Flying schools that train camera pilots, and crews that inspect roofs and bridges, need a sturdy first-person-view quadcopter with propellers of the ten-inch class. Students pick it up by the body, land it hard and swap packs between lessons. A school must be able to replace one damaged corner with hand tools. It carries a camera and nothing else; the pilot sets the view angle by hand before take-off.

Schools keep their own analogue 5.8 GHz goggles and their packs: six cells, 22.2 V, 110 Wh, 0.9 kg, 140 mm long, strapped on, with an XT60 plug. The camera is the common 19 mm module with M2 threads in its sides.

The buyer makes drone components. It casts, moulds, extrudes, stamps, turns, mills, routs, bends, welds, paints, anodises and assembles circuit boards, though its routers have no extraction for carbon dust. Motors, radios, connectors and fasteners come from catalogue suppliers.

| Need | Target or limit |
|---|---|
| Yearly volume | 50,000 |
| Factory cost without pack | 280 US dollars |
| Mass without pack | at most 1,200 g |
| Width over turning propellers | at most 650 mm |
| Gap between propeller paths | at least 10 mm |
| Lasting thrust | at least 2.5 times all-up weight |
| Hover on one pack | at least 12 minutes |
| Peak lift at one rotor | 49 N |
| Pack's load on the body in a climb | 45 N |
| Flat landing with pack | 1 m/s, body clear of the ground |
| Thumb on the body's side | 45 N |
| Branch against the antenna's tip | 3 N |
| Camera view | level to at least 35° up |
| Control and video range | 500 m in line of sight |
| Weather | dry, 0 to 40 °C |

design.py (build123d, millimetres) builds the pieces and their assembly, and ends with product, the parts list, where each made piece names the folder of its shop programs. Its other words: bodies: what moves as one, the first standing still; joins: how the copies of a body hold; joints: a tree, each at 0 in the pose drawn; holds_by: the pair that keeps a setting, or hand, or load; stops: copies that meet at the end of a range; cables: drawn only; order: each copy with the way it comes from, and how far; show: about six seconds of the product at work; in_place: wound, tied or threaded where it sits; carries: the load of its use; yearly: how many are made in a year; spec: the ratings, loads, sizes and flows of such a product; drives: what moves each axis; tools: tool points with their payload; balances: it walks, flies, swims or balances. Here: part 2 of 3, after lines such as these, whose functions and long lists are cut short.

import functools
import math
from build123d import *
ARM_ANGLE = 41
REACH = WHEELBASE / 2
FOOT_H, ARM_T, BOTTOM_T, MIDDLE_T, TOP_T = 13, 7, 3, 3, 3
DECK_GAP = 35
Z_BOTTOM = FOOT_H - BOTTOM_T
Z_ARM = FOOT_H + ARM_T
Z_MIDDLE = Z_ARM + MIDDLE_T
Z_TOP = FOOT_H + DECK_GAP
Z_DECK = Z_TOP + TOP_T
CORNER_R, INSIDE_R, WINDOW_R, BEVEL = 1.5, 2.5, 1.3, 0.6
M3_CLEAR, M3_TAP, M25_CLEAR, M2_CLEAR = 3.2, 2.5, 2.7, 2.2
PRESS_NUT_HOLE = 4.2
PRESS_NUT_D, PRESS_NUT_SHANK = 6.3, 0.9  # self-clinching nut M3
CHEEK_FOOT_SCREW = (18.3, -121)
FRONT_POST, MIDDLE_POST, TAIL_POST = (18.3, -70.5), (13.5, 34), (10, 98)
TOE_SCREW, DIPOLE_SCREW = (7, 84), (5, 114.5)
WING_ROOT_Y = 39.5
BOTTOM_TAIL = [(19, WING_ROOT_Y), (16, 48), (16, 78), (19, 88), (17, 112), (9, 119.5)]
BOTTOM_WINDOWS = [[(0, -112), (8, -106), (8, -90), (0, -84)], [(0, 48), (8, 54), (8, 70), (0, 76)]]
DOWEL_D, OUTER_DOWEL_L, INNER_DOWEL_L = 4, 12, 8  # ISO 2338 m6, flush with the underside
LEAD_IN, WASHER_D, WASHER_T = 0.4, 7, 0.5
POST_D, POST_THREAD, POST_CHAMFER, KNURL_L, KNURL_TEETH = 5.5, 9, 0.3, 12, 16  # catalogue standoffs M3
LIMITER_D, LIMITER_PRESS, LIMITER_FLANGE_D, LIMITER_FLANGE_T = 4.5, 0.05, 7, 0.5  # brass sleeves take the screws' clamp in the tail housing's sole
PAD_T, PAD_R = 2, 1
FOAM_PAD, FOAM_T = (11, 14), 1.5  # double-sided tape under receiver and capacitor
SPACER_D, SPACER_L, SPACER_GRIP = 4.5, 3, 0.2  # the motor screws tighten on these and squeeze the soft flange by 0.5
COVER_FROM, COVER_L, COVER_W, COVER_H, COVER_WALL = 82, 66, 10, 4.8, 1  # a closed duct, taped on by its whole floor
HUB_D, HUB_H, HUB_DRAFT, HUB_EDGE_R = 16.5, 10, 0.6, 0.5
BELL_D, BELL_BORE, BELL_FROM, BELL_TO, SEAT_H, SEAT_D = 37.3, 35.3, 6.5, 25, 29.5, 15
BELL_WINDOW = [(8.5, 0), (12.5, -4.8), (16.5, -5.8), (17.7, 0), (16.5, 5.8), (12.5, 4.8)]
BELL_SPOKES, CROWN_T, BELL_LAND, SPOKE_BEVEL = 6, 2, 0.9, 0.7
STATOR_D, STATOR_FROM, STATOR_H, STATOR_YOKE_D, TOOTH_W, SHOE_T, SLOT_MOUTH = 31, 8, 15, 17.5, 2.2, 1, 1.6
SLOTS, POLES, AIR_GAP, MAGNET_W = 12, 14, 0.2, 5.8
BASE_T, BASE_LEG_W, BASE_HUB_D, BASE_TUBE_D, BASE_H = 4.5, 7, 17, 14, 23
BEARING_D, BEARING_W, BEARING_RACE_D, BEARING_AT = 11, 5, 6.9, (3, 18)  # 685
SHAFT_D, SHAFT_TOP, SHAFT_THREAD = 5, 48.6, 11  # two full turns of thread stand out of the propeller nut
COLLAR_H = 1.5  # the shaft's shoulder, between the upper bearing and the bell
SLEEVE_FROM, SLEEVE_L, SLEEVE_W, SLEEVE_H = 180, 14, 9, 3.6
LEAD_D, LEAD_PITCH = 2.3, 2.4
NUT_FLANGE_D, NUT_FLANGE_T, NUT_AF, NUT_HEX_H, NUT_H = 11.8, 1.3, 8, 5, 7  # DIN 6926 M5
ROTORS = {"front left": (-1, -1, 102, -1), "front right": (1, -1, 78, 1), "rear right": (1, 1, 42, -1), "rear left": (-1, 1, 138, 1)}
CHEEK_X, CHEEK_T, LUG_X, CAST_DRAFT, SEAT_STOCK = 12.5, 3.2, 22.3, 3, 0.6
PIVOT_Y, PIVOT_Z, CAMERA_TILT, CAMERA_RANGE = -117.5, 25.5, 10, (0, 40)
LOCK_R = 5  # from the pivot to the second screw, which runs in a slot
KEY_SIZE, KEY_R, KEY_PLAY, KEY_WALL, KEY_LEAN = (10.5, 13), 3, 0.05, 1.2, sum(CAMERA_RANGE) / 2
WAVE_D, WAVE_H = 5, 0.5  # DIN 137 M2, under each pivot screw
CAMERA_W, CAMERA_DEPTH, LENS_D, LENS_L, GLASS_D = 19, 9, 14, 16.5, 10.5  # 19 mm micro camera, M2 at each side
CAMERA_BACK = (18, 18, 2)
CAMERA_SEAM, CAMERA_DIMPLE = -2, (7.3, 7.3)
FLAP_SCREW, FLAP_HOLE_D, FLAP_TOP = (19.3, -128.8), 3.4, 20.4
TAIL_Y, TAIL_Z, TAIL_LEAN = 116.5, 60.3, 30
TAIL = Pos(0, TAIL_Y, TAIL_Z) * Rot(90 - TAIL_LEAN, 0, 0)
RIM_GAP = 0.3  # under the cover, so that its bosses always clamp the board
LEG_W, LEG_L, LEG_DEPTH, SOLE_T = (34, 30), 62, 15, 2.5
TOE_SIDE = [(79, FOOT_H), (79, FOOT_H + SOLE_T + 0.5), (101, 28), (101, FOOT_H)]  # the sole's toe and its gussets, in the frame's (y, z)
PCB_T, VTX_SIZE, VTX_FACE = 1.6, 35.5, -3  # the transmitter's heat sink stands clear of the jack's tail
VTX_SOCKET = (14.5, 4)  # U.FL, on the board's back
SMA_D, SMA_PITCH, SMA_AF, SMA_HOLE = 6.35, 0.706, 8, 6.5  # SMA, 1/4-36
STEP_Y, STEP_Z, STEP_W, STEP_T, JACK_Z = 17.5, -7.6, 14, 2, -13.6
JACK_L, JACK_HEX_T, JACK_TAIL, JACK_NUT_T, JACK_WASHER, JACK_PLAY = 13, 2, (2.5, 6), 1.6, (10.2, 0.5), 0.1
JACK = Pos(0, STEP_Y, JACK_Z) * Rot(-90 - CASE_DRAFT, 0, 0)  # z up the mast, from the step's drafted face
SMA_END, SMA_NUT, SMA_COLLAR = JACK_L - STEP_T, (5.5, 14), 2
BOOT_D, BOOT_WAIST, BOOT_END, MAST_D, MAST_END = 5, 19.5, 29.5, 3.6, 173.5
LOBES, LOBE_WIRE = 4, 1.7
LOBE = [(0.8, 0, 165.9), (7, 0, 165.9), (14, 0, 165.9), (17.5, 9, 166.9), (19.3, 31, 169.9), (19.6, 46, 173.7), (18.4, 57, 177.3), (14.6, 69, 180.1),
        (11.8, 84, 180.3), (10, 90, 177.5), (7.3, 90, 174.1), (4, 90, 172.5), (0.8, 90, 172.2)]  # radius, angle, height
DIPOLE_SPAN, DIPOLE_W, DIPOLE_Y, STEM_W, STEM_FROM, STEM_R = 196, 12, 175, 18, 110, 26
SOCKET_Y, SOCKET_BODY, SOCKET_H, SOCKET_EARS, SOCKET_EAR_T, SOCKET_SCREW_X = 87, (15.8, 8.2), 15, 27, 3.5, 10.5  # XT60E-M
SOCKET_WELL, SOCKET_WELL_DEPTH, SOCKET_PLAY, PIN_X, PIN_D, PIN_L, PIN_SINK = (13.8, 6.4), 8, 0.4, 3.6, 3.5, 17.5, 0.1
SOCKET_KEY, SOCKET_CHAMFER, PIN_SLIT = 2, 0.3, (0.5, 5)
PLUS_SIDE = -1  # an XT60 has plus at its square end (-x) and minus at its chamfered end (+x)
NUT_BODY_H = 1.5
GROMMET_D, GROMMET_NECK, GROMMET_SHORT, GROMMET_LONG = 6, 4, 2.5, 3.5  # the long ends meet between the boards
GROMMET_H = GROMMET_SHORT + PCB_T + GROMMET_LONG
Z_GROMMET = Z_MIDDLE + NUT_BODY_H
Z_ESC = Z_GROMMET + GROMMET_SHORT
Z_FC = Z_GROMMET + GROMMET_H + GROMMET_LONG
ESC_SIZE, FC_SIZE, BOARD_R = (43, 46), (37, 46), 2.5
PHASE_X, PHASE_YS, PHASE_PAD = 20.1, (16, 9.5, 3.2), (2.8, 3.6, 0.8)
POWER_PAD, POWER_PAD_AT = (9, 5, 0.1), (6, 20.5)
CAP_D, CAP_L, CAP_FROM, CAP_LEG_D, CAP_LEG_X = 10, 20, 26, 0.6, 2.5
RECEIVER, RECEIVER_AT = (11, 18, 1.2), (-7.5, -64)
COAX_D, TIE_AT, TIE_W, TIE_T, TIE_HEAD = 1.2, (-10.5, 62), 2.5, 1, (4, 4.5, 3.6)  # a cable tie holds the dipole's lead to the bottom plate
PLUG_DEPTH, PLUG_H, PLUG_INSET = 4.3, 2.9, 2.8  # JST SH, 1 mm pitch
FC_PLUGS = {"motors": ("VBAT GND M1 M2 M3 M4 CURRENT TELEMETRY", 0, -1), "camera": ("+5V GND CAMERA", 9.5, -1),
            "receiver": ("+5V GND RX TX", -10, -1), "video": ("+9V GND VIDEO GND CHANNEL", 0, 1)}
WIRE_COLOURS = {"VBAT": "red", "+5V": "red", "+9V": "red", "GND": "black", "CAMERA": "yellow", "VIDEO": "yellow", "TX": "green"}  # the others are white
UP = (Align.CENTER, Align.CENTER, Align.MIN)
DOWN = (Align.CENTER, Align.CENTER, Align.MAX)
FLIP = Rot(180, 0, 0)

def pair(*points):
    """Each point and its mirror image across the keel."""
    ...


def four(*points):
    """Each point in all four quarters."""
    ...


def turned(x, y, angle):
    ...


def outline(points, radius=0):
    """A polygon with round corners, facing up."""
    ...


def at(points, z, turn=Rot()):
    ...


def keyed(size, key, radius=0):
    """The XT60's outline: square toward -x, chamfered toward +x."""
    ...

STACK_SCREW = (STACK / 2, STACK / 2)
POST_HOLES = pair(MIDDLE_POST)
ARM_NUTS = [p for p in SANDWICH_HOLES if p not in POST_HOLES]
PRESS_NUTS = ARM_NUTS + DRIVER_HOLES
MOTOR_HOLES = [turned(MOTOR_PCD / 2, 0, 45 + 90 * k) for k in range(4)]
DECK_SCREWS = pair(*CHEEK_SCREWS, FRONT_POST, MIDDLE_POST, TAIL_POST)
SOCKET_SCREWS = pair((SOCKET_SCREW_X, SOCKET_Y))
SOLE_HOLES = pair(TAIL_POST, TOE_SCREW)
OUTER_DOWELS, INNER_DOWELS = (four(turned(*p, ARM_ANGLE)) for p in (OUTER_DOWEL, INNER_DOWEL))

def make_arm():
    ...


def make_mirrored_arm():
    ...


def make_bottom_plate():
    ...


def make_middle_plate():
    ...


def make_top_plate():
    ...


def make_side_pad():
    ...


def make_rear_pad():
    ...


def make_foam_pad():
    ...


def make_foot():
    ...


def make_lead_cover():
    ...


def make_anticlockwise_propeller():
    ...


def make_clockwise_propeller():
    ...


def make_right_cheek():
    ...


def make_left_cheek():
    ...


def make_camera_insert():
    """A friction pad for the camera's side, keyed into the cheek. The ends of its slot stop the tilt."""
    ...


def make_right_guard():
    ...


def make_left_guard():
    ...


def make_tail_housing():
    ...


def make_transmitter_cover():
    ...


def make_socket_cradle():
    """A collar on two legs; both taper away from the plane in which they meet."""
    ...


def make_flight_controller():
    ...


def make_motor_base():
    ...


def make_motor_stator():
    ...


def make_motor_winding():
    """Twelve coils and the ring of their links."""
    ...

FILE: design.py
def make_motor_bell():
    rim, bore, seat, shaft = BELL_D / 2, BELL_BORE / 2, SEAT_D / 2, SHAFT_D / 2
    with BuildPart() as bell:
        section = [(bore, BELL_FROM), (rim - 0.3, BELL_FROM), (rim, BELL_FROM + 0.3), (rim, BELL_TO - 0.3), (rim - 0.3, BELL_TO), (rim - BELL_LAND, BELL_TO),
                   (rim - 2.5, BELL_TO + 3), (seat + 1, SEAT_H - 0.5), (seat, SEAT_H),
                   (shaft, SEAT_H), (shaft, BASE_H + COLLAR_H), (BEARING_RACE_D / 2 + 0.5, BASE_H + COLLAR_H), (seat - 2, SEAT_H - CROWN_T - 0.5), (rim - 4.5, BELL_TO + 1.5), (bore, BELL_TO - 1.2)]
        revolve(Plane.XZ * outline(section), Axis.Z)
        for k in range(BELL_SPOKES):
            window = Rot(0, 0, k * 360 / BELL_SPOKES) * outline(BELL_WINDOW, 1)
            extrude(Pos(0, 0, SEAT_H) * window, -6, mode=Mode.SUBTRACT)
            extrude(Pos(0, 0, SEAT_H - 1 - SPOKE_BEVEL) * window, 1 + SPOKE_BEVEL, taper=-35, mode=Mode.SUBTRACT)  # the spokes' bright bevel
    return bell.part


def make_motor_magnet():
    with BuildPart() as magnet:
        with BuildSketch():
            Circle(BELL_BORE / 2)
            Circle(STATOR_D / 2 + AIR_GAP, mode=Mode.SUBTRACT)
            Rectangle(BELL_D, MAGNET_W, align=(Align.MIN, Align.CENTER), mode=Mode.INTERSECT)
        extrude(amount=STATOR_H)
    return magnet.part


def make_motor_shaft():
    # the screw and washer that keep the bell on are drawn as one with it
    with BuildPart() as shaft:
        with Locations((0, 0, BEARING_AT[0])):
            Cylinder(SHAFT_D / 2, SHAFT_TOP - BEARING_AT[0], align=UP)
        chamfer(shaft.edges().sort_by(Axis.Z)[-1], 0.5)
        with Locations((0, 0, BEARING_AT[0])):
            Cylinder(BEARING_RACE_D / 2, 0.8, align=DOWN)
            Cylinder(5.5 / 2, 2.5, align=DOWN)
        with Locations((0, 0, BASE_H)):
            Cylinder(BEARING_RACE_D / 2, COLLAR_H, align=UP)
    return shaft.part


def ring(outside, bore, height):
    with BuildPart() as part:
        Cylinder(outside / 2, height, align=UP)
        Hole(bore / 2)
    return part.part


def make_bearing_outer_ring():
    return ring(BEARING_D, BEARING_RACE_D + 0.1, BEARING_W)


def make_bearing_inner_ring():
    return ring(BEARING_RACE_D, SHAFT_D, BEARING_W)


def make_lead_sleeve():
    with BuildPart() as sleeve:
        with BuildSketch(Plane.YZ):
            with Locations((0, SLEEVE_H / 2)):
                RectangleRounded(SLEEVE_W, SLEEVE_H, 1.3)
                RectangleRounded(SLEEVE_W - 1, SLEEVE_H - 1, 0.8, mode=Mode.SUBTRACT)
        extrude(amount=SLEEVE_L)
    return sleeve.part


# ---- Bought: camera, radios and power

def make_camera():
    """About its pivot, looking along z."""
    with BuildPart() as camera:
        Box(CAMERA_W, CAMERA_W, CAMERA_DEPTH)
        fillet(camera.edges(), 1)
        with BuildSketch(Plane.XY.offset(CAMERA_SEAM)):  # the seam between case and back
            Rectangle(CAMERA_W, CAMERA_W)
            RectangleRounded(CAMERA_W - 0.8, CAMERA_W - 0.8, 0.8, mode=Mode.SUBTRACT)
        extrude(amount=-0.6, mode=Mode.SUBTRACT)
        with Locations(*[(x, y, CAMERA_DEPTH / 2) for x, y in four(CAMERA_DIMPLE)]):
            Hole(0.8, 0.4)
        r, face, end = LENS_D / 2, CAMERA_DEPTH / 2, CAMERA_DEPTH / 2 + LENS_L
        barrel = [(0, face), (r + 1.3, face), (r + 1.3, face + 3), (r + 0.7, face + 3.5), (r + 0.7, face + 6), (r - 1, face + 6), (r - 1, end - 6), (r, end - 5),
                  (r, end - 0.5), (r - 0.5, end), (GLASS_D / 2, end), (GLASS_D / 2, end - 1.5), (0, end - 1.5)]
        revolve(Plane.XZ * outline(barrel), Axis.Z)
        with Locations((0, 0, face + 3.8)):
            with PolarLocations(r + 0.7, 24):
                Box(0.8, 0.7, 2.2, align=UP, mode=Mode.SUBTRACT)
        for side in (1, -1):
            with Locations(*[Pos(side * CAMERA_W / 2, y, 0) * Rot(0, side * 90, 0) for y in (0, LOCK_R)]):
                Hole(2 / 2, 4)
    return camera.part


def make_camera_board():
    with BuildPart() as board:
        Box(*CAMERA_BACK, align=DOWN)
    return board.part


def make_camera_glass():
    with BuildPart() as glass:
        with BuildSketch(Plane.XZ):
            with BuildLine():
                Polyline((0, 1.4), (0, 0), (GLASS_D / 2, 0), (GLASS_D / 2, 0.5))
                TangentArc((0, 1.4), (GLASS_D / 2, 0.5), tangent=(1, 0))
            make_face()
        revolve(axis=Axis.Z)
    return glass.part


def plug(ways):
    # a JST SH socket and its plug, the wires leaving toward -y; the two come apart but are drawn as one
    with BuildPart() as part:
        Box(ways + 2, PLUG_DEPTH, PLUG_H, align=UP)
        with Locations((0, -PLUG_DEPTH / 2, 0.5)):
            Box(ways + 1, 1.5, PLUG_H - 0.9, align=(Align.CENTER, Align.MAX, Align.MIN))
    return part.part


def make_video_transmitter():
    with BuildPart() as vtx:
        with BuildSketch(Plane.XY.offset(VTX_FACE)):
            RectangleRounded(VTX_SIZE, VTX_SIZE, 2.8)
            with Locations(*four(STACK_SCREW)):
                Circle(M3_CLEAR / 2, mode=Mode.SUBTRACT)
        extrude(amount=-PCB_T)
        with Locations((0, 0, VTX_FACE)):
            Box(11, 14, 3, align=UP)
        with Locations((0, 0, VTX_FACE - PCB_T)):
            Box(22, 22, 2.5, align=DOWN)
            with GridLocations(0, 4, 1, 6):
                Box(22, 1.2, 6.5, align=DOWN)
            with Locations(VTX_SOCKET):
                Cylinder(1.2, 2.4, align=DOWN)
    return vtx.part


def hexagon(across_flats):
    with BuildSketch(mode=Mode.PRIVATE) as sketch:
        RegularPolygon(across_flats / 2, 6, major_radius=False, rotation=30)
    return sketch.sketch


def make_antenna_jack():
    with BuildPart() as jack:
        with Locations((0, 0, -STEP_T)):
            Cylinder(SMA_D / 2, JACK_L, align=UP)
            chamfer(jack.edges().sort_by(Axis.Z)[-1], 0.4)
            Cylinder(JACK_TAIL[0] / 2, JACK_HEX_T + JACK_TAIL[1], align=DOWN)
        extrude(Pos(0, 0, -STEP_T) * hexagon(SMA_AF), -JACK_HEX_T)
    return jack.part


def make_jack_washer():
    return ring(JACK_WASHER[0], SMA_HOLE, JACK_WASHER[1])


def make_jack_nut():
    with BuildPart() as nut:
        extrude(hexagon(SMA_AF), JACK_NUT_T)
        Hole(SMA_D / 2)
    return nut.part


def make_antenna_nut():
    low, top = SMA_NUT
    flat, corner = SMA_AF / 2, SMA_AF / math.sqrt(3)
    with BuildPart() as nut:
        extrude(Pos(0, 0, low) * hexagon(SMA_AF), top - low)
        turned_to = [(SMA_D / 2, low), (flat - 0.2, low), (flat - 0.2, low + SMA_COLLAR), (corner + 0.1, low + SMA_COLLAR + 0.6), (corner + 0.1, top - 0.7), (flat - 0.4, top),
                     (0, top), (0, SMA_END), (SMA_D / 2, SMA_END)]
        revolve(Plane.XZ * outline(turned_to), Axis.Z, mode=Mode.INTERSECT)
    return nut.part


def make_mast_antenna():
    path = Edge.make_spline([(*turned(r, 0, angle), z) for r, angle, z in LOBE])
    with BuildPart(mode=Mode.PRIVATE) as lobe:
        with BuildSketch(Plane(path @ 0, z_dir=path % 0)):
            Circle(LOBE_WIRE / 2)
        sweep(path=path)
    with BuildPart() as mast:
        low, r = SMA_NUT[1], MAST_D / 2
        stem = [(0, low), (BOOT_D / 2, low), (BOOT_D / 2, BOOT_WAIST - 1), (BOOT_D / 2 - 0.4, BOOT_WAIST), (BOOT_D / 2, BOOT_WAIST + 1), (BOOT_D / 2, BOOT_END - 1),
                (r, BOOT_END), (r, MAST_END - 10), (r + 0.4, MAST_END - 9.5), (r + 0.4, MAST_END - 0.3), (r, MAST_END), (0, MAST_END)]
        revolve(Plane.XZ.rotated((0, 0, 45)) * outline(stem), Axis.Z)
        with PolarLocations(0, LOBES):
            add(lobe.part)
    return mast.part


def make_dipole():
    with BuildPart() as dipole:
        with BuildSketch() as tee:
            with Locations((0, DIPOLE_Y)):
                SlotOverall(DIPOLE_SPAN, DIPOLE_W)
                Rectangle(STEM_W, DIPOLE_Y - STEM_FROM, align=(Align.CENTER, Align.MAX))
            fillet([v for v in tee.vertices() if abs(abs(v.X) - STEM_W / 2) < 0.01 and v.Y > STEM_FROM + 1], STEM_R)
            with Locations(*pair(DIPOLE_SCREW)):
                Circle(M3_CLEAR / 2, mode=Mode.SUBTRACT)
        extrude(amount=PCB_T)
    return dipole.part


def make_receiver():
    with BuildPart() as receiver:
        Box(*RECEIVER, align=UP)
        with Locations((0, -3.5, RECEIVER[2])):
            Box(5, 5, 1, align=UP)
        with Locations((0, 6.5, RECEIVER[2])):
            Cylinder(1, 1.8, align=UP)
    return receiver.part


def make_speed_controller():
    with BuildPart() as esc:
        with BuildSketch():
            RectangleRounded(*ESC_SIZE, BOARD_R)
            with Locations(*four(STACK_SCREW)):
                Circle(GROMMET_NECK / 2, mode=Mode.SUBTRACT)
        extrude(amount=PCB_T)
        for z, way in ((PCB_T, UP), (0, DOWN)):
            with Locations((0, 0, z)):
                with Locations((11.5, 0), (-11.5, 0)):
                    with GridLocations(6.5, 7, 2, 3):
                        Box(5, 6, 1, align=way)  # 24 power transistors
                with GridLocations(0, 7.5, 1, 4):
                    Box(5, 5, 1, align=way)  # four processors and four gate drivers
    return esc.part


def make_phase_pad():
    with BuildPart() as pad:
        Box(*PHASE_PAD, align=UP)
        chamfer(pad.edges().group_by(Axis.Z)[-1], 0.5)
    return pad.part


def make_power_pad():
    with BuildPart() as pad:
        Box(*POWER_PAD, align=UP)
    return pad.part


def make_capacitor():
    with BuildPart() as capacitor:
        Cylinder(CAP_D / 2, CAP_L, align=UP)
        fillet(capacitor.edges().filter_by(GeomType.CIRCLE), 0.8)
        with Locations(*pair((CAP_LEG_X, 0))):
            Cylinder(CAP_LEG_D / 2, CAP_FROM - POWER_PAD_AT[1] + 1.5, align=DOWN)
    return capacitor.part


def make_battery_socket():
    with BuildPart() as socket:
        extrude(keyed(SOCKET_BODY, SOCKET_KEY + 0.5, WINDOW_R), -SOCKET_H)
        chamfer(socket.edges().filter_by(Plane.XY), SOCKET_CHAMFER)
        with BuildSketch(Plane.XY.offset(-TOP_T)):
            SlotOverall(SOCKET_EARS, SOCKET_BODY[1] - 0.2)
        extrude(amount=-SOCKET_EAR_T)
        extrude(keyed(SOCKET_WELL, SOCKET_KEY), -SOCKET_WELL_DEPTH, mode=Mode.SUBTRACT)
        with Locations(*pair((PIN_X, 0))):
            Hole(PIN_D / 2)
        with Locations(*pair((SOCKET_SCREW_X, 0))):
            Hole(2.5 / 2)
    return socket.part


def make_socket_pin():
    with BuildPart() as pin:
        Cylinder(PIN_D / 2, PIN_L, align=DOWN)
        fillet(pin.edges().sort_by(Axis.Z)[-1], 0.8)
        for angle in (45, -45):
            Box(2 * PIN_D, *PIN_SLIT, rotation=(0, 0, angle), align=DOWN, mode=Mode.SUBTRACT)
    return pin.part


def make_grommet():
    with BuildPart() as grommet:
        Cylinder(GROMMET_NECK / 2, GROMMET_H, align=UP)
        Cylinder(GROMMET_D / 2, GROMMET_SHORT, align=UP)
        with Locations((0, 0, GROMMET_H)):
            Cylinder(GROMMET_D / 2, GROMMET_LONG, align=DOWN)
        Hole(3.1 / 2)
    return grommet.part


def make_cable_tie():
    """Round the bottom plate's left rail and the dipole's lead, its head in the window."""
    edge, window, x = -BOTTOM_TAIL[1][0], -BOTTOM_WINDOWS[1][1][0], TIE_AT[0]
    loop = [(edge, Z_BOTTOM), (window, Z_BOTTOM), (window, FOOT_H + COAX_D), (x - COAX_D, FOOT_H + COAX_D), (edge, FOOT_H)]
    with BuildPart() as tie:
        with BuildSketch(Plane.XZ):
            offset(outline(loop), TIE_T)
            add(outline(loop), mode=Mode.SUBTRACT)
        extrude(amount=TIE_W / 2, both=True)
        with Locations((window, 0, FOOT_H)):
            Box(*TIE_HEAD, align=(Align.MIN, Align.CENTER, Align.CENTER))
    return tie.part


# ---- Bought: fasteners

def screw(head, d, length, key=0):
    """head: its section (radius, height) from the shank to the top."""
    top = head[-1][1]
    with BuildPart() as part:
        revolve(Plane.XZ * outline([(0, -length), (d / 2 - 0.3, -length), (d / 2, 0.3 - length), *head, (0, top)]), Axis.Z)
        with BuildSketch(Plane.XY.offset(top)):
            if key:
                RegularPolygon(key / 2, 6, major_radius=False)
            else:
                Rectangle(d, 0.6)
                Rectangle(0.6, d)
        extrude(amount=-d / 3, mode=Mode.SUBTRACT)
    return part.part


def button_screw(d, length):
    r, h = {3: (2.85, 1.65), 2.5: (2.35, 1.4)}[d]
    return screw([(d / 2, 0), (r, 0), (r, 0.15 * h), (0.9 * r, 0.4 * h), (0.7 * r, 0.75 * h), (0.45 * r, h)], d, length, 2 if d == 3 else 1.5)


def cap_screw(length):
    return screw([(1.5, 0), (2.75, 0), (2.75, 2.7), (2.5, 3)], 3, length, 2.5)


def dowel(length):
    with BuildPart() as pin:
        Cylinder(DOWEL_D / 2, length, align=UP)
        chamfer(pin.edges().filter_by(GeomType.CIRCLE), LEAD_IN)
    return pin.part


def make_outer_dowel():
    return dowel(OUTER_DOWEL_L)


def make_inner_dowel():
    return dowel(INNER_DOWEL_L)


def make_arm_washer():
    return ring(WASHER_D, M3_CLEAR, WASHER_T)


def make_deck_screw():
    return screw([(1.5, -1.86), (3.36, 0)], 3, 8, 2)


def make_camera_screw():
    return screw([(1, 0), (1.9, 0), (1.9, 1.8), (1.7, 2)], 2, 6, 1.5)


def make_cover_screw():
    return screw([(1.45, 0), (2.8, 0), (2.8, 1.1), (2.4, 1.9), (1.7, 2.4)], 2.9, 13, 2.5)


def make_stack_screw():
    return screw([(1.5, 0), (2.8, 0), (2.8, 1.1), (2.4, 1.9), (1.6, 2.4)], 3, 25)


FRONT_POST_L, MIDDLE_POST_L, TAIL_POST_L = DECK_GAP, Z_TOP - Z_MIDDLE, DECK_GAP - SOLE_T - LIMITER_FLANGE_T

def standoff(length):
    """Its knurl holds it against the screws."""
    with BuildPart() as post:
        Cylinder(POST_D / 2, length, align=UP)
        chamfer(post.edges().filter_by(GeomType.CIRCLE), POST_CHAMFER)
        with Locations((0, 0, length / 2)):
            with PolarLocations(POST_D / 2, KNURL_TEETH, 180 / KNURL_TEETH):
                Box(0.4, 0.4, KNURL_L, rotation=(0, 0, 45), mode=Mode.SUBTRACT)
        for end in (Pos(0, 0, length), Rot(180, 0, 0)):
            with Locations(end):
                Cylinder(3 / 2, POST_THREAD, align=DOWN, mode=Mode.SUBTRACT)
    return post.part


def make_front_standoff():
    return standoff(FRONT_POST_L)


def make_middle_standoff():
    return standoff(MIDDLE_POST_L)


def make_tail_standoff():
    return standoff(TAIL_POST_L)


def make_compression_limiter():
    with BuildPart() as limiter:
        Cylinder((LIMITER_D + LIMITER_PRESS) / 2, SOLE_T, align=UP)  # its knurl is drawn plain
        chamfer(limiter.edges().sort_by(Axis.Z)[0], 0.2)
        with Locations((0, 0, SOLE_T)):
            Cylinder(LIMITER_FLANGE_D / 2, LIMITER_FLANGE_T, align=UP)
        Hole(M3_CLEAR / 2)
    return limiter.part


def make_foot_spacer():
    return ring(SPACER_D, M3_CLEAR, SPACER_L)


def make_wave_washer():
    return ring(WAVE_D, M2_CLEAR, WAVE_H)


def make_press_nut():
    with BuildPart() as nut:
        Cylinder(PRESS_NUT_D / 2, NUT_BODY_H, align=UP)
        Cylinder(PRESS_NUT_HOLE / 2, PRESS_NUT_SHANK, align=DOWN)  # the plate flows into a groove under its teeth; drawn plain
        Hole(3 / 2)
    return nut.part


def make_locknut():
    with BuildPart() as nut:
        with BuildSketch():
            RegularPolygon(5.5 / 2, 6, major_radius=False)
        extrude(amount=2.4)
        Cylinder(2.5, 4, align=UP)
        Hole(3 / 2)
    return nut.part


def make_propeller_nut():
    with BuildPart() as nut:
        with BuildSketch():
            RegularPolygon(NUT_AF / 2, 6, major_radius=False)
        extrude(amount=NUT_HEX_H)
        flange, collar = NUT_FLANGE_D / 2, NUT_AF / 2 - 0.2
        revolve(Plane.XZ * outline([(0, 0), (flange, 0), (flange, NUT_FLANGE_T - 0.4), (collar, NUT_FLANGE_T + 0.8), (collar, NUT_H - 0.7), (collar - 0.7, NUT_H), (0, NUT_H)]), Axis.Z)
        Hole(SHAFT_D / 2)
    return nut.part


# ---- Places

def arm_place(side, end):
    """Axes of an arm, x outward, on the floor."""
    return Rot(0, 0, math.degrees(math.atan2(end * math.sin(math.radians(ARM_ANGLE)), side * math.cos(math.radians(ARM_ANGLE)))))


ARMS = [arm_place(side, end) for side, end, _, _ in ROTORS.values()]
ARM_HANDS = [side * end for side, end, _, _ in ROTORS.values()]
MOTORS = [arm * Pos(REACH, 0, Z_ARM) for arm in ARMS]
BELLS = [Pos(motor.position) * Rot(0, 0, angle) for motor, (_, _, angle, _) in zip(MOTORS, ROTORS.values())]
SENSES = [sense for _, _, _, sense in ROTORS.values()]
CAMERA = Pos(0, PIVOT_Y, PIVOT_Z) * Rot(90 - CAMERA_TILT, 0, 0)
CAMERA_PLUG = CAMERA * Pos(0, CAMERA_BACK[1] / 2, -(CAMERA_DEPTH + PLUG_DEPTH) / 2 - CAMERA_BACK[2]) * Rot(90, 0, 0)
MAST = TAIL * JACK
VTX_PLUG = TAIL * Pos(0, 1.5 + PLUG_DEPTH / 2 - VTX_SIZE / 2, VTX_FACE - PCB_T) * Rot(0, 180, 0)
ESC_PLUG = Pos(0, PLUG_INSET - ESC_SIZE[1] / 2, Z_ESC + PCB_T)
PLUGS = {name: Pos(x, end * (FC_SIZE[1] / 2 - PLUG_INSET), Z_FC + PCB_T) * Rot(0, 0, 90 + 90 * end) for name, (_, x, end) in FC_PLUGS.items()}
Z_LOOP = (Z_ESC + Z_FC + PLUG_H) / 2 + PCB_T  # the harness between the boards has a loop to plug it by
Z_LIMITER = Z_TOP - TAIL_POST_L
Z_CAP = Z_ESC + PCB_T + POWER_PAD[2] + CAP_LEG_D / 2


if __name__ == "__main__":
    arm, mirrored_arm = make_arm(), make_mirrored_arm()
    foot, lead_cover, side_pad, foam_pad, insert = make_foot(), make_lead_cover(), make_side_pad(), make_foam_pad(), make_camera_insert()
    front_post, middle_post, tail_post = make_front_standoff(), make_middle_standoff(), make_tail_standoff()
    clockwise, anticlockwise, propeller_nut = make_clockwise_propeller(), make_anticlockwise_propeller(), make_propeller_nut()
    base, stator, winding, bell, magnet, shaft = make_motor_base(), make_motor_stator(), make_motor_winding(), make_motor_bell(), make_motor_magnet(), make_motor_shaft()
    outer_ring, inner_ring, sleeve = make_bearing_outer_ring(), make_bearing_inner_ring(), make_lead_sleeve()
    phase_pad, power_pad, pin, grommet = make_phase_pad(), make_power_pad(), make_socket_pin(), make_grommet()
    plug3, plug4, plug5, plug8 = (plug(ways) for ways in (3, 4, 5, 8))
    m3x8, m3x12, m3x14, m25x6 = (button_screw(*size) for size in ((3, 8), (3, 12), (3, 14), (2.5, 6)))
    arm_screw, long_arm_screw, arm_washer, outer_dowel, inner_dowel = cap_screw(16), cap_screw(20), make_arm_washer(), make_outer_dowel(), make_inner_dowel()
    deck_screw, camera_screw, cover_screw, press_nut, locknut = make_deck_screw(), make_camera_screw(), make_cover_screw(), make_press_nut(), make_locknut()
    wave_washer, spacer, limiter, stack_screw = make_wave_washer(), make_foot_spacer(), make_compression_limiter(), make_stack_screw()
    assembly = Compound(children=[
        Pos(0, 0, Z_BOTTOM) * make_bottom_plate(),  # Bottom plate-1
        *[place * Pos(0, 0, FOOT_H) * arm for place, hand in zip(ARMS, ARM_HANDS) if hand > 0],  # Arm
        *[place * Pos(0, 0, FOOT_H) * mirrored_arm for place, hand in zip(ARMS, ARM_HANDS) if hand < 0],  # Mirrored arm
        Pos(0, 0, Z_ARM) * make_middle_plate(),  # Middle plate-1
        Pos(0, 0, Z_TOP) * make_top_plate(),  # Top plate-1
        *[place * front_post for place in at(pair(FRONT_POST), FOOT_H)],  # Front standoff
        *[place * middle_post for place in at(POST_HOLES, Z_MIDDLE)],  # Middle standoff
        *[place * tail_post for place in at(pair(TAIL_POST), Z_LIMITER)],  # Tail standoff
        make_right_cheek(),  # Right cheek-1
        make_left_cheek(),  # Left cheek-1
        make_right_guard(),  # Right guard-1
        make_left_guard(),  # Left guard-1
        Pos(0, 0, Z_DECK) * side_pad,  # Side pad-1
        Pos(0, 0, Z_DECK + PAD_T) * Rot(0, 180, 0) * side_pad,  # Side pad-2
        Pos(0, 0, Z_DECK) * make_rear_pad(),  # Rear pad-1
        *[place * Pos(REACH, 0, 0) * foot for place in ARMS],  # Foot
        *[place * Pos(COVER_FROM, 0, Z_ARM) * lead_cover for place in ARMS],  # Lead cover
        *[place * base for place in MOTORS],  # Motor base
        *[place * Pos(0, 0, STATOR_FROM) * stator for place in MOTORS],  # Motor stator
        *[place * Pos(0, 0, STATOR_FROM + STATOR_H / 2) * winding for place in MOTORS],  # Motor winding
        *[place * Pos(0, 0, z) * outer_ring for place in MOTORS for z in BEARING_AT],  # Bearing outer ring
        *[place * Pos(SLEEVE_FROM, 0, Z_ARM) * sleeve for place in ARMS],  # Lead sleeve
        *[place * bell for place in BELLS],  # Motor bell
        *[place * Rot(0, 0, k * 360 / POLES) * Pos(0, 0, STATOR_FROM) * magnet for place in BELLS for k in range(POLES)],  # Motor magnet
        *[place * shaft for place in BELLS],  # Motor shaft
        *[place * Pos(0, 0, z) * inner_ring for place in BELLS for z in BEARING_AT],  # Bearing inner ring
        *[place * Pos(0, 0, SEAT_H) * clockwise for place, sense in zip(BELLS, SENSES) if sense < 0],  # Clockwise propeller
        *[place * Pos(0, 0, SEAT_H) * anticlockwise for place, sense in zip(BELLS, SENSES) if sense > 0],  # Anticlockwise propeller
        *[place * Pos(0, 0, SEAT_H + HUB_H) * propeller_nut for place in BELLS],  # Propeller nut
        *[place * hole * spacer for place in MOTORS for hole in at(MOTOR_HOLES, -ARM_T - SPACER_L)],  # Foot spacer
        *[place * hole * m3x14 for place in MOTORS for hole in at(MOTOR_HOLES, -ARM_T - SPACER_L, FLIP)],  # Motor screw
        CAMERA * make_camera(),  # Camera-1
        CAMERA * Pos(0, 0, CAMERA_DEPTH / 2 + LENS_L - 1.5) * make_camera_glass(),  # Camera glass-1
        CAMERA * Pos(0, 0, -CAMERA_DEPTH / 2) * make_camera_board(),  # Camera board-1
        CAMERA_PLUG * plug3,  # Camera plug-1
        *[Pos(side * CAMERA_W / 2, PIVOT_Y, PIVOT_Z) * Rot(90 - KEY_LEAN, side * 90, 0) * insert for side in (1, -1)],  # Camera insert
        *[CAMERA * Pos(side * CHEEK_X, 0, 0) * Rot(0, side * 90, 0) * wave_washer for side in (1, -1)],  # Wave washer
        *[CAMERA * Pos(side * (CHEEK_X + lift), y, 0) * Rot(0, side * 90, 0) * camera_screw for side in (1, -1) for y, lift in ((0, WAVE_H), (LOCK_R, 0))],  # Camera screw
        TAIL * make_tail_housing(),  # Tail housing-1
        *[place * limiter for place in at(SOLE_HOLES, FOOT_H)],  # Compression limiter
        TAIL * Pos(0, 0, RIM_GAP) * make_transmitter_cover(),  # Transmitter cover-1
        TAIL * make_video_transmitter(),  # Video transmitter-1
        MAST * make_antenna_jack(),  # Antenna jack-1
        MAST * make_jack_washer(),  # Jack washer-1
        MAST * Pos(0, 0, JACK_WASHER[1]) * make_jack_nut(),  # Jack nut-1
        VTX_PLUG * plug5,  # Transmitter plug-1
        *[TAIL * place * cover_screw for place in at(four(STACK_SCREW), RIM_GAP)],  # Cover screw
        MAST * make_antenna_nut(),  # Antenna nut-1
        MAST * make_mast_antenna(),  # Mast antenna-1
        Pos(0, 0, FOOT_H) * make_dipole(),  # Dipole-1
        Pos(0, TIE_AT[1], 0) * make_cable_tie(),  # Cable tie-1
        Pos(0, 0, Z_ESC) * make_speed_controller(),  # Speed controller-1
        *[place * phase_pad for place in at(four(*[(PHASE_X, y) for y in PHASE_YS]), Z_ESC + PCB_T)],  # Phase pad
        *[place * power_pad for place in at(pair(POWER_PAD_AT), Z_ESC + PCB_T)],  # Power pad
        ESC_PLUG * plug8,  # Controller plug-1
        Pos(0, CAP_FROM, Z_CAP) * Rot(-90, 0, 0) * make_capacitor(),  # Capacitor-1
        Pos(0, WING_ROOT_Y - FOAM_PAD[1] / 2, Z_MIDDLE) * foam_pad,  # Foam pad-1
        Pos(*RECEIVER_AT, FOOT_H) * foam_pad,  # Foam pad-2
        Pos(*RECEIVER_AT, FOOT_H + FOAM_T) * make_receiver(),  # Receiver-1
        Pos(0, 0, Z_FC) * make_flight_controller(),  # Flight controller-1
        PLUGS["motors"] * plug8,  # Eight-way socket-1
        PLUGS["camera"] * plug3,  # Three-way socket-1
        PLUGS["receiver"] * plug4,  # Four-way socket-1
        PLUGS["video"] * plug5,  # Five-way socket-1
        *[place * grommet for place in at(four(STACK_SCREW), Z_GROMMET) + at(four(STACK_SCREW), Z_GROMMET + 2 * GROMMET_H, FLIP)],  # Grommet
        make_socket_cradle(),  # Socket cradle-1
        Pos(0, SOCKET_Y, Z_DECK) * make_battery_socket(),  # Battery socket-1
        *[place * pin for place in at(pair((PIN_X, SOCKET_Y)), Z_DECK - PIN_SINK)],  # Socket pin
        *[place * m25x6 for place in at(SOCKET_SCREWS, Z_DECK)],  # Socket screw
        *[place * press_nut for place in at(PRESS_NUTS, Z_MIDDLE)],  # Press nut
        *[place * outer_dowel for place in at(OUTER_DOWELS, Z_BOTTOM)],  # Outer dowel
        *[place * inner_dowel for place in at(INNER_DOWELS, Z_BOTTOM)],  # Inner dowel
        *[place * arm_washer for place in at(ARM_NUTS + POST_HOLES, Z_BOTTOM, FLIP)],  # Arm washer
        *[place * arm_screw for place in at(ARM_NUTS, Z_BOTTOM - WASHER_T, FLIP)],  # Arm screw
        *[place * long_arm_screw for place in at(POST_HOLES, Z_BOTTOM - WASHER_T, FLIP)],  # Long arm screw
        *[place * stack_screw for place in at(four(STACK_SCREW), Z_ARM, FLIP)],  # Stack screw
        *[place * m3x8 for place in at(pair(FRONT_POST, CHEEK_FOOT_SCREW), Z_BOTTOM, FLIP) + at(pair(FLAP_SCREW), FLAP_TOP)],  # Nose screw
        *[place * m3x12 for place in at(SOLE_HOLES + pair(DIPOLE_SCREW), Z_BOTTOM, FLIP)],  # Tail screw
        *[place * locknut for place in at(four(STACK_SCREW), Z_GROMMET + 2 * GROMMET_H) + at(pair(DIPOLE_SCREW), FOOT_H + PCB_T) + at(pair(TOE_SCREW), Z_LIMITER)],  # Locknut
        *[place * deck_screw for place in at(DECK_SCREWS, Z_DECK)],  # Deck screw
    ])


def names(piece, count, first=1):
    return [f"{piece}-{k}" for k in range(first, first + count)]


def made(folder, material, finish, **more):
    return {"folder": folder, "material": material, "finish": finish, **more}


def bought(name, finish, material, grams, **more):
    return {"bought": name, "finish": finish, "material": material, "grams": grams, **more}


def thread(d, pitch, start, end, male=False):
    return {"male": male, "d": d, "pitch": pitch, "from": list(start), "to": list(end)}


def post_threads(length):
    return [thread(3, 0.5, (0, 0, 0), (0, 0, POST_THREAD)), thread(3, 0.5, (0, 0, length), (0, 0, length - POST_THREAD))]


def arm_of(k):
    return f"{'Arm' if ARM_HANDS[k] > 0 else 'Mirrored arm'}-{ARM_HANDS[:k + 1].count(ARM_HANDS[k])}"


def propeller_of(k):
    return f"{'Clockwise' if SENSES[k] < 0 else 'Anticlockwise'} propeller-{SENSES[:k + 1].count(SENSES[k])}"


def motor_fixed(k):
    return [f"{piece}-{k + 1}" for piece in ("Motor base", "Motor stator", "Motor winding", "Lead sleeve")] + names("Bearing outer ring", 2, 2 * k + 1)


def motor_turning(k):
    return [f"Motor bell-{k + 1}", f"Motor shaft-{k + 1}"] + names("Motor magnet", POLES, POLES * k + 1) + names("Bearing inner ring", 2, 2 * k + 1)


def put(copies, way, travel):
    return {"put": copies, "from": list(way), "travel": travel}


def cable(d, finish, *stations, first="frame"):
    """stations: (point, direction); the first lies on the body `first`, the others on the frame."""
    return {"d": d, "finish": finish, "through": [["frame" if k else first, [round(v, 2) for v in point], [round(v, 3) for v in Vector(way).normalized()]] for k, (point, way) in enumerate(stations)]}


def mouth(place, way=1):
    """Where the wires leave a plug (way 1) or enter it (way -1)."""
    point = (place * Pos(0, -PLUG_DEPTH / 2 - 1.5, PLUG_H / 2)).position
    return tuple(point), tuple(((place * Pos(0, -PLUG_DEPTH / 2 - 2.5, PLUG_H / 2)).position - point) * way)


def harness(name, *stations, first="frame"):
    """Wires of 30 AWG side by side, pin for pin, at the plugs' pitch of 1 mm; the plug at the far end has its pin 1 on the same side."""
    nets, row = FC_PLUGS[name][0].split(), PLUGS[name].x_axis.direction
    return [cable(0.9, f"{WIRE_COLOURS.get(net, 'white')} rubber", *[(Vector(point) + row * (k - (len(nets) - 1) / 2), way) for point, way in stations], first=first)
            for k, net in enumerate(nets)]


def phase_lead(side, end, k):
    """From the winding, through sleeve and cover, in an arch clear of the middle plate and its nuts, under the guard and over the nearer joints to its pad."""
    v, inward = (k - 1) * LEAD_PITCH, (*turned(-1, 0, ARM_ANGLE), 0)
    lying = Z_ESC + PCB_T + PHASE_PAD[2] + LEAD_D / 2
    along = [((*turned(u, v, ARM_ANGLE), Z_ARM + z), inward) for u, z in ((REACH - 13, SLEEVE_H / 2), (SLEEVE_FROM, SLEEVE_H / 2), (COVER_FROM + COVER_L, COVER_H / 2), (COVER_FROM, COVER_H / 2))]
    wing, root, heading = ((60, -1), (35, 29.5), (-1, -0.1)) if end > 0 else ((64, 2.5), (35, 38), (-1, -0.3))
    inside = [((*turned(wing[0], wing[1] + v, ARM_ANGLE), Z_MIDDLE + 2.8), (*inward[:2], 0.17)), ((root[0], root[1] + v, Z_MIDDLE + 5 + 0.9 * k), (*heading, 0.1 + 0.08 * k)),
              *[((PHASE_X + 0.4, 17, lying + k * LEAD_PITCH), (-0.1, -1, 0))] * bool(k), ((PHASE_X, PHASE_YS[k], lying), (0, -1, -0.35) if k else (-0.1, -1, 0))]
    return cable(LEAD_D, "black rubber", *[((side * p[0], end * p[1], p[2]), (side * w[0], end * w[1], w[2])) for p, w in along + inside])


def battery_lead(side, finish):
    pad_z = Z_ESC + PCB_T + POWER_PAD[2] + 2
    return cable(4, finish, ((side * PIN_X, SOCKET_Y, Z_DECK - PIN_SINK - PIN_L), (0, -0.25, -1)), ((side * 5.5, 68, 20), (side * 0.1, -1, 0)),
                 ((side * 7.8, 40, pad_z - 1), (0, -1, 0.2)), ((side * 7.8, POWER_PAD_AT[1], pad_z), (0, -1, 0)))


def in_tail(point, way):
    """A cable's station, given in the tail's axes."""
    return (TAIL * Pos(point)).position, (TAIL * Pos(way)).position - TAIL.position


ABOVE, BELOW = (0, 0, 1), (0, 0, -1)
FACING = (0, *turned(-1, 0, -TAIL_LEAN))
UP_MAST = tuple(MAST.z_axis.direction)
MOTOR = "brushless outrunner motor 3115, 900 rpm/V, 22.2 V, 80 A peak"
ESC = "four-channel speed controller 80 A, 25.2 V, with battery current shunt, 30.5 mm pattern"
CAM = "analogue micro camera 19 mm, 5 V 0.6 W"
VTX = "video transmitter 5.8 GHz, 9 V 2 W, 30.5 mm pattern"
CLOVERLEAF = "cloverleaf antenna 5.8 GHz with SMA plug"
BULKHEAD = "SMA bulkhead jack with nut, washer and U.FL pigtail"
XT60 = "XT60E-M panel connector 60 A"
ALLOY, NYLON, BLACK, DARK = "aluminium 7075-T6", "PA6-GF30", "#1b1c1f plastic", "#2e3034 plastic"
CAMERA_UNIT = ["Camera-1", "Camera glass-1", "Camera board-1", "Camera plug-1"]
VTX_UNIT = ["Video transmitter-1", "Transmitter plug-1"]
SOCKET_UNIT = ["Battery socket-1"] + names("Socket pin", 2)
ESC_UNIT = ["Speed controller-1", "Controller plug-1"] + names("Phase pad", 12) + names("Power pad", 2)
DOWELS = names("Outer dowel", 4) + names("Inner dowel", 4)
CLAMP_SCREWS = names("Arm screw", len(ARM_NUTS)) + names("Long arm screw", len(POST_HOLES))
FC_SOCKETS = ["Eight-way socket-1", "Three-way socket-1", "Four-way socket-1", "Five-way socket-1"]

product = {
    "name": "Ten-inch camera quadcopter",
    "yearly": 50000,
    "pieces": {
        "Bottom plate": made("bottom_plate", ALLOY, "black anodised"),
        "Middle plate": made("middle_plate", ALLOY, "black anodised"),
        "Top plate": made("top_plate", ALLOY, "black anodised"),
        "Arm": made("arm", ALLOY, "black anodised"),
        "Mirrored arm": made("mirrored_arm", ALLOY, "black anodised"),
        "Right cheek": made("right_cheek", "aluminium A380", "#4a4d52 paint"),
        "Left cheek": made("left_cheek", "aluminium A380", "#4a4d52 paint"),
        "Right guard": made("right_guard", NYLON, "#3a3d44 plastic"),
        "Left guard": made("left_guard", NYLON, "#3a3d44 plastic"),
        "Side pad": made("side_pad", "rubber EPDM", "#41444c rubber"),
        "Rear pad": made("rear_pad", "rubber EPDM", "#41444c rubber"),
        "Foam pad": made("foam_pad", "foam", "black rubber"),
        "Foot": made("foot", "TPU", DARK),
        "Lead cover": made("lead_cover", "ASA", DARK),
        "Clockwise propeller": made("clockwise_propeller", NYLON, BLACK),
        "Anticlockwise propeller": made("anticlockwise_propeller", NYLON, BLACK),
        "Camera insert": made("camera_insert", "TPU", BLACK),
        "Tail housing": made("tail_housing", NYLON, DARK),
        "Transmitter cover": made("transmitter_cover", NYLON, "#22292e plastic"),
        "Socket cradle": made("socket_cradle", NYLON, BLACK),
        "Flight controller": made("flight_controller", "FR4", "black plastic"),
        "Motor base": bought(MOTOR, "#1b1c1f paint", "aluminium 7075-T6", 7, threads=[thread(3, 0.5, (x, y, 0), (x, y, BASE_T)) for x, y in MOTOR_HOLES]),
        "Motor stator": bought(MOTOR, "steel", "electrical steel M270-35A", 27),
        "Motor winding": bought(MOTOR, "copper", "copper", 21),
        "Bearing outer ring": bought(MOTOR, "steel", "bearing steel 100Cr6", 1.2),  # balls, cage and shields are left out
        "Bearing inner ring": bought(MOTOR, "steel", "bearing steel 100Cr6", 0.6),
        "Lead sleeve": bought(MOTOR, "black rubber", "rubber", 0.2),
        "Motor bell": bought(MOTOR, "#17181a paint", "mild steel S235", 21.5),
        "Motor magnet": bought(MOTOR, "nickel", "sintered steel", 1.3),
        "Motor shaft": bought(MOTOR, "steel", "stainless steel 420", 6.5, threads=[thread(SHAFT_D, 0.8, (0, 0, SHAFT_TOP), (0, 0, SHAFT_TOP - SHAFT_THREAD), True)]),
        "Propeller nut": bought("flanged nylon-insert nut DIN 6926 M5", "zinc steel", "cold-heading steel C10C", 2, threads=[thread(SHAFT_D, 0.8, (0, 0, 0), (0, 0, NUT_H))]),
        "Camera": bought(CAM, BLACK, "ABS", 7,  # its threads are brass inserts
                         threads=[thread(2, 0.4, (side * CAMERA_W / 2, y, 0), (side * (CAMERA_W / 2 - 4), y, 0)) for side in (1, -1) for y in (0, LOCK_R)]),
        "Camera glass": bought(CAM, "#120c12 plastic", "glass", 0.3),
        "Camera board": bought(CAM, "#e6e2d4 plastic", "FR4", 1.2),
        "Camera plug": bought(CAM, "white plastic", "PA6", 0.1),
        "Video transmitter": bought(VTX, BLACK, "FR4", 12),  # board, shield and aluminium heat sink as one
        "Antenna jack": bought(BULKHEAD, "gold", "brass C360", 3.5, threads=[thread(SMA_D, SMA_PITCH, (0, 0, SMA_END), (0, 0, 1 - STEP_T), True)]),
        "Jack washer": bought(BULKHEAD, "gold", "brass C260", 0.2),
        "Jack nut": bought(BULKHEAD, "gold", "brass C360", 0.3, threads=[thread(SMA_D, SMA_PITCH, (0, 0, 0), (0, 0, JACK_NUT_T))]),
        "Transmitter plug": bought(VTX, "white plastic", "PA6", 0.1),
        "Antenna nut": bought(CLOVERLEAF, "gold", "brass C360", 2, threads=[thread(SMA_D, SMA_PITCH, (0, 0, SMA_NUT[0]), (0, 0, SMA_END))]),
        "Mast antenna": bought(CLOVERLEAF, BLACK, "copper", 12),  # sleeved coaxial cable and wire, drawn solid, without its centre pin
        "Dipole": bought("printed dipole antenna with coaxial lead", DARK, "FR4", 11),
        "Receiver": bought("radio control receiver 5 V 0.3 W", "#11806a plastic", "FR4", 1.5),
        "Speed controller": bought(ESC, BLACK, "FR4", 24),
        "Phase pad": bought(ESC, "tin", "copper", 0.05),
        "Power pad": bought(ESC, "tin", "copper", 0.03),
        "Controller plug": bought(ESC, "white plastic", "PA6", 0.2),
        "Capacitor": bought("low-ESR electrolytic capacitor 1000 uF 35 V, 10 x 20", BLACK, "aluminium 1050-H14", 3),
        "Eight-way socket": bought("JST SH connector, 8 ways, with plug", "white plastic", "PA6", 0.2),
        "Five-way socket": bought("JST SH connector, 5 ways, with plug", "white plastic", "PA6", 0.1),
        "Four-way socket": bought("JST SH connector, 4 ways, with plug", "white plastic", "PA6", 0.1),
        "Three-way socket": bought("JST SH connector, 3 ways, with plug", "white plastic", "PA6", 0.1),
        "Grommet": bought("silicone damping grommet M3 for a 4 mm hole", "red rubber", "silicone", 0.2),
        "Battery socket": bought(XT60, BLACK, "PA6", 3,  # its threads are captive nuts
                                 threads=[thread(2.5, 0.45, (x, 0, -TOP_T), (x, 0, -TOP_T - SOCKET_EAR_T)) for x, _ in SOCKET_SCREWS]),
        "Socket pin": bought(XT60, "gold", "brass C360", 1.3),
        **{name: bought(f"knurled aluminium standoff M3 x {length:g}, female both ends", "black anodised", ALLOY, grams, threads=post_threads(length))
           for name, length, grams in (("Front standoff", FRONT_POST_L, 1.9), ("Middle standoff", MIDDLE_POST_L, 1.3), ("Tail standoff", TAIL_POST_L, 1.7))},
        "Compression limiter": bought("flanged compression limiter M3 x 3, knurled", "brass", "brass C360", 0.3),
        "Cable tie": bought("nylon cable tie 2.5 x 100", "black plastic", "PA6", 0.2, flexible=True),
        "Foot spacer": bought("plain spacer 3.2 x 4.5 x 3", "nickel", "brass C360", 0.2),
        "Motor screw": {"bought": "ISO7380 M3x14", "finish": "blackened steel"},
        # The arm screws are of class 12.9 and tightened to 1.7 N m, for 3.3 kN each. Three hold 2 kN in each plate by friction; a landing at 1 m/s asks 1.4 kN
        "Arm screw": {"bought": "ISO4762 M3x16", "finish": "blackened steel"},
        "Long arm screw": {"bought": "ISO4762 M3x20", "finish": "blackened steel"},
        "Arm washer": {"bought": "ISO7089 M3", "finish": "blackened steel"},  # hardened, and captive on its screw
        "Outer dowel": {"bought": f"ISO2338 {DOWEL_D}x{OUTER_DOWEL_L}", "finish": "blackened steel"},  # a punch drives it down through the middle plate, and the unscrewed arm pulls out
        "Inner dowel": {"bought": f"ISO2338 {DOWEL_D}x{INNER_DOWEL_L}", "finish": "blackened steel"},
        "Stack screw": {"bought": "ISO7045 M3x25", "finish": "blackened steel"},  # threaded up to its head
        "Nose screw": {"bought": "ISO7380 M3x8", "finish": "blackened steel"},
        "Tail screw": {"bought": "ISO7380 M3x12", "finish": "blackened steel"},
        "Deck screw": {"bought": "ISO10642 M3x8", "finish": "blackened steel"},
        "Socket screw": {"bought": "ISO7380 M2.5x6", "finish": "blackened steel"},
        "Camera screw": {"bought": "ISO4762 M2x6", "finish": "blackened steel"},
        "Wave washer": {"bought": "DIN137 M2", "finish": "blackened steel"},
        "Cover screw": {"bought": "TAPPING 2.9x13", "finish": "zinc steel"},
        "Press nut": {"bought": "CLINCH M3", "finish": "stainless steel"},  # the hardened kind, for sheet up to 90 HRB; pressed in after anodising
        "Locknut": {"bought": "ISO10511 M3"},
    },
    "bodies": {
        "frame": ["Bottom plate-1"],
        **{f"{name} rotor": motor_turning(k) + [propeller_of(k), f"Propeller nut-{k + 1}"] for k, name in enumerate(ROTORS)},
        "camera": CAMERA_UNIT + names("Camera screw", 4) + names("Wave washer", 2),
    },
    # Every M2 to M3 screw without a locknut goes in with medium thread locker, which has no join of its own
    "joins": [
        *[[nut, "Middle plate-1", "press"] for nut in names("Press nut", len(PRESS_NUTS))],
        *[[pin, "Bottom plate-1", "press"] for pin in DOWELS],
        *[[limiter, "Tail housing-1", "press"] for limiter in names("Compression limiter", len(SOLE_HOLES))],
        ["Cable tie-1", "Bottom plate-1", "tie"],
        *[[pad, "Top plate-1", "glue"] for pad in ("Side pad-1", "Side pad-2", "Rear pad-1")],
        *[[cover, arm_of(k), "glue"] for k, cover in enumerate(names("Lead cover", 4))],
        ["Foam pad-1", "Middle plate-1", "glue"], ["Capacitor-1", "Foam pad-1", "glue"], ["Foam pad-2", "Bottom plate-1", "glue"], ["Receiver-1", "Foam pad-2", "glue"],
        *[["Capacitor-1", pad, "solder"] for pad in names("Power pad", 2)],
        *[[pad, "Speed controller-1", "solder"] for pad in names("Phase pad", 12)],  # the joints of the motors' leads
        *[[socket, "Flight controller-1", "solder"] for socket in FC_SOCKETS],
    ],
    "joints": [
        *[{"name": name, "type": "hinge", "on": "frame", "moves": f"{name} rotor", "at": list(place.position), "axis": [0, 0, sense]} for name, place, sense in zip(ROTORS, MOTORS, SENSES)],
        {"name": "camera tilt", "type": "hinge", "on": "frame", "moves": "camera", "at": [0, PIVOT_Y, PIVOT_Z], "axis": [-1, 0, 0],
         "range": [angle - CAMERA_TILT for angle in CAMERA_RANGE], "holds_by": ["Camera insert-1", "Camera-1"]},
    ],
    "stops": [{"joint": "camera tilt", "at": angle - CAMERA_TILT, "between": ["Camera screw-2", "Camera insert-1"]} for angle in CAMERA_RANGE],
    # Direct drive at 0.0106 N m an ampere: 38 A lasting, 80 A peak in the winding, 20,000 rpm idle. These are one motor's ratings; the four share the battery rail's limit.
    # With its battery it hovers at about 5,600 rpm, on 4.9 N and 0.1 N m a rotor.
    "drives": [{"joint": name, "by": [f"Motor stator-{k + 1}", f"Motor bell-{k + 1}"], "rated": 0.4, "peak": 0.85, "speed": 120000} for k, name in enumerate(ROTORS)],
    "tools": [{"on": "Top plate-1", "at": [0, 0, Z_DECK + PAD_T], "payload_kg": 0.9}],  # the flight battery; its straps pass between deck and guards, and come off with it
    "balances": True,  # it flies

    # Battery rail: 22.2 V (25.2 V full) from a six-cell pack through the XT60 socket (60 A lasting, 120 A in bursts) and two 12 AWG leads to the
    #   speed controller and its capacitor. Plus is the socket's square end, the red lead, and the pad and capacitor leg at -x; the deck's cut-out keys the socket.
    #   The flight controller reads the speed controller's shunt (CURRENT) and holds the sum of all four motors to 60 A lasting and 120 A for 3 s.
    # Motors: one channel of the speed controller each, by the motor's own three 18 AWG silicone leads: 9 A in a hover, 27 A at the rail's lasting limit,
    #   80 A for the tenths of a second in which a rotor speeds up. They have no brakes and no encoders.
    # Flight controller: battery rail (0.25 A of the plug's 1 A), four throttle signals, current and telemetry by the eight-way harness; gyroscope and barometer on board.
    # 5 V rail, 1.5 A, 0.35 A used, from the flight controller: camera by the three-way harness, receiver by the four-way harness; its dipole by coaxial cable.
    #   USB feeds this rail alone: a diode keeps it from the regulator and the battery rail. A TVS array at its socket guards both data lines.
    # 9 V rail, 1 A, 0.23 A used, from the flight controller: video transmitter by the five-way harness, in which the video has a ground of its own;
    #   its antenna by the jack's pigtail. 3.3 V, 0.6 A, stays on the board.
    # Stop: once stock firmware is loaded, the pilot's switch or a lost link stops all motors; pulling the battery plug isolates everything.
    "cables": [
        *[phase_lead(side, end, k) for side, end, _, _ in ROTORS.values() for k in range(3)],
        battery_lead(PLUS_SIDE, "red rubber"),
        battery_lead(-PLUS_SIDE, "black rubber"),
        *harness("motors", mouth(ESC_PLUG), ((0, -34, Z_LOOP - 5), (0, -1, 0)), ((0, -39, Z_LOOP), ABOVE), ((0, -34, Z_LOOP + 5), (0, 1, 0)), mouth(PLUGS["motors"], -1)),
        *harness("camera", mouth(CAMERA_PLUG), ((-4, -85, 30), (0, 1, 0)), ((5, -55, 35), (0.3, 1, 0.2)), mouth(PLUGS["camera"], -1), first="camera"),
        *harness("receiver", ((RECEIVER_AT[0] - 1.5, RECEIVER_AT[1] + 2, FOOT_H + FOAM_T + RECEIVER[2]), (0, 0.4, 1)), mouth(PLUGS["receiver"], -1)),
        *harness("video", mouth(PLUGS["video"]), ((0, 55, 38), (0, 1, -0.1)), ((0, 88, 27), (0, 1, -0.1)), mouth(VTX_PLUG, -1)),
        cable(COAX_D, "black rubber", ((RECEIVER_AT[0], RECEIVER_AT[1] + 7.5, FOOT_H + FOAM_T + 2.4), (0, 1, 0.1)), ((-4, -39, Z_MIDDLE + 1), (0, 1, 0.05)),
              ((-4, 8, Z_MIDDLE + COAX_D / 2), (0, 1, 0)), ((-7.5, 26, Z_MIDDLE + 0.8), (0, 1, 0)), ((-7.5, 39, Z_MIDDLE + 1), (0, 1, -0.05)), ((*TIE_AT, FOOT_H + COAX_D / 2), (0, 1, 0)),
              ((0, TOE_SIDE[0][0], FOOT_H + 0.8), (0, 1, 0)), ((0, STEM_FROM - 7, FOOT_H + 1.5), (0, 1, 0.1)), ((0, STEM_FROM, FOOT_H + PCB_T + 1), (0, 1, 0)),
              ((0, 130, FOOT_H + PCB_T + COAX_D / 2), (0, 1, 0))),
        cable(COAX_D, "black rubber", in_tail((JACK * Pos(0, 0, -STEP_T - JACK_HEX_T - JACK_TAIL[1])).position, (0, -1, 0)), in_tail((0.5, 0, JACK_Z - 0.6), (0.1, -1, -0.1)),
              in_tail((8, -8, JACK_Z - 0.8), (1, 0, 0.05)), in_tail((VTX_SOCKET[0], -3, VTX_FACE - 6.5), (0, 1, 0.7)), in_tail((VTX_SOCKET[0], VTX_SOCKET[1] - 1.2, VTX_FACE - PCB_T - 1.7), (0, 1, 0.1))),
    ],
    "order": [
        # Each arm drops onto its two dowels, and the middle plate onto the outer four; it is held down while the screws are run in crosswise, one at a time
        {"put": ["Bottom plate-1"]},
        put(DOWELS, ABOVE, 15),
        *[put([arm_of(k)], ABOVE, 20) for k in range(4)],
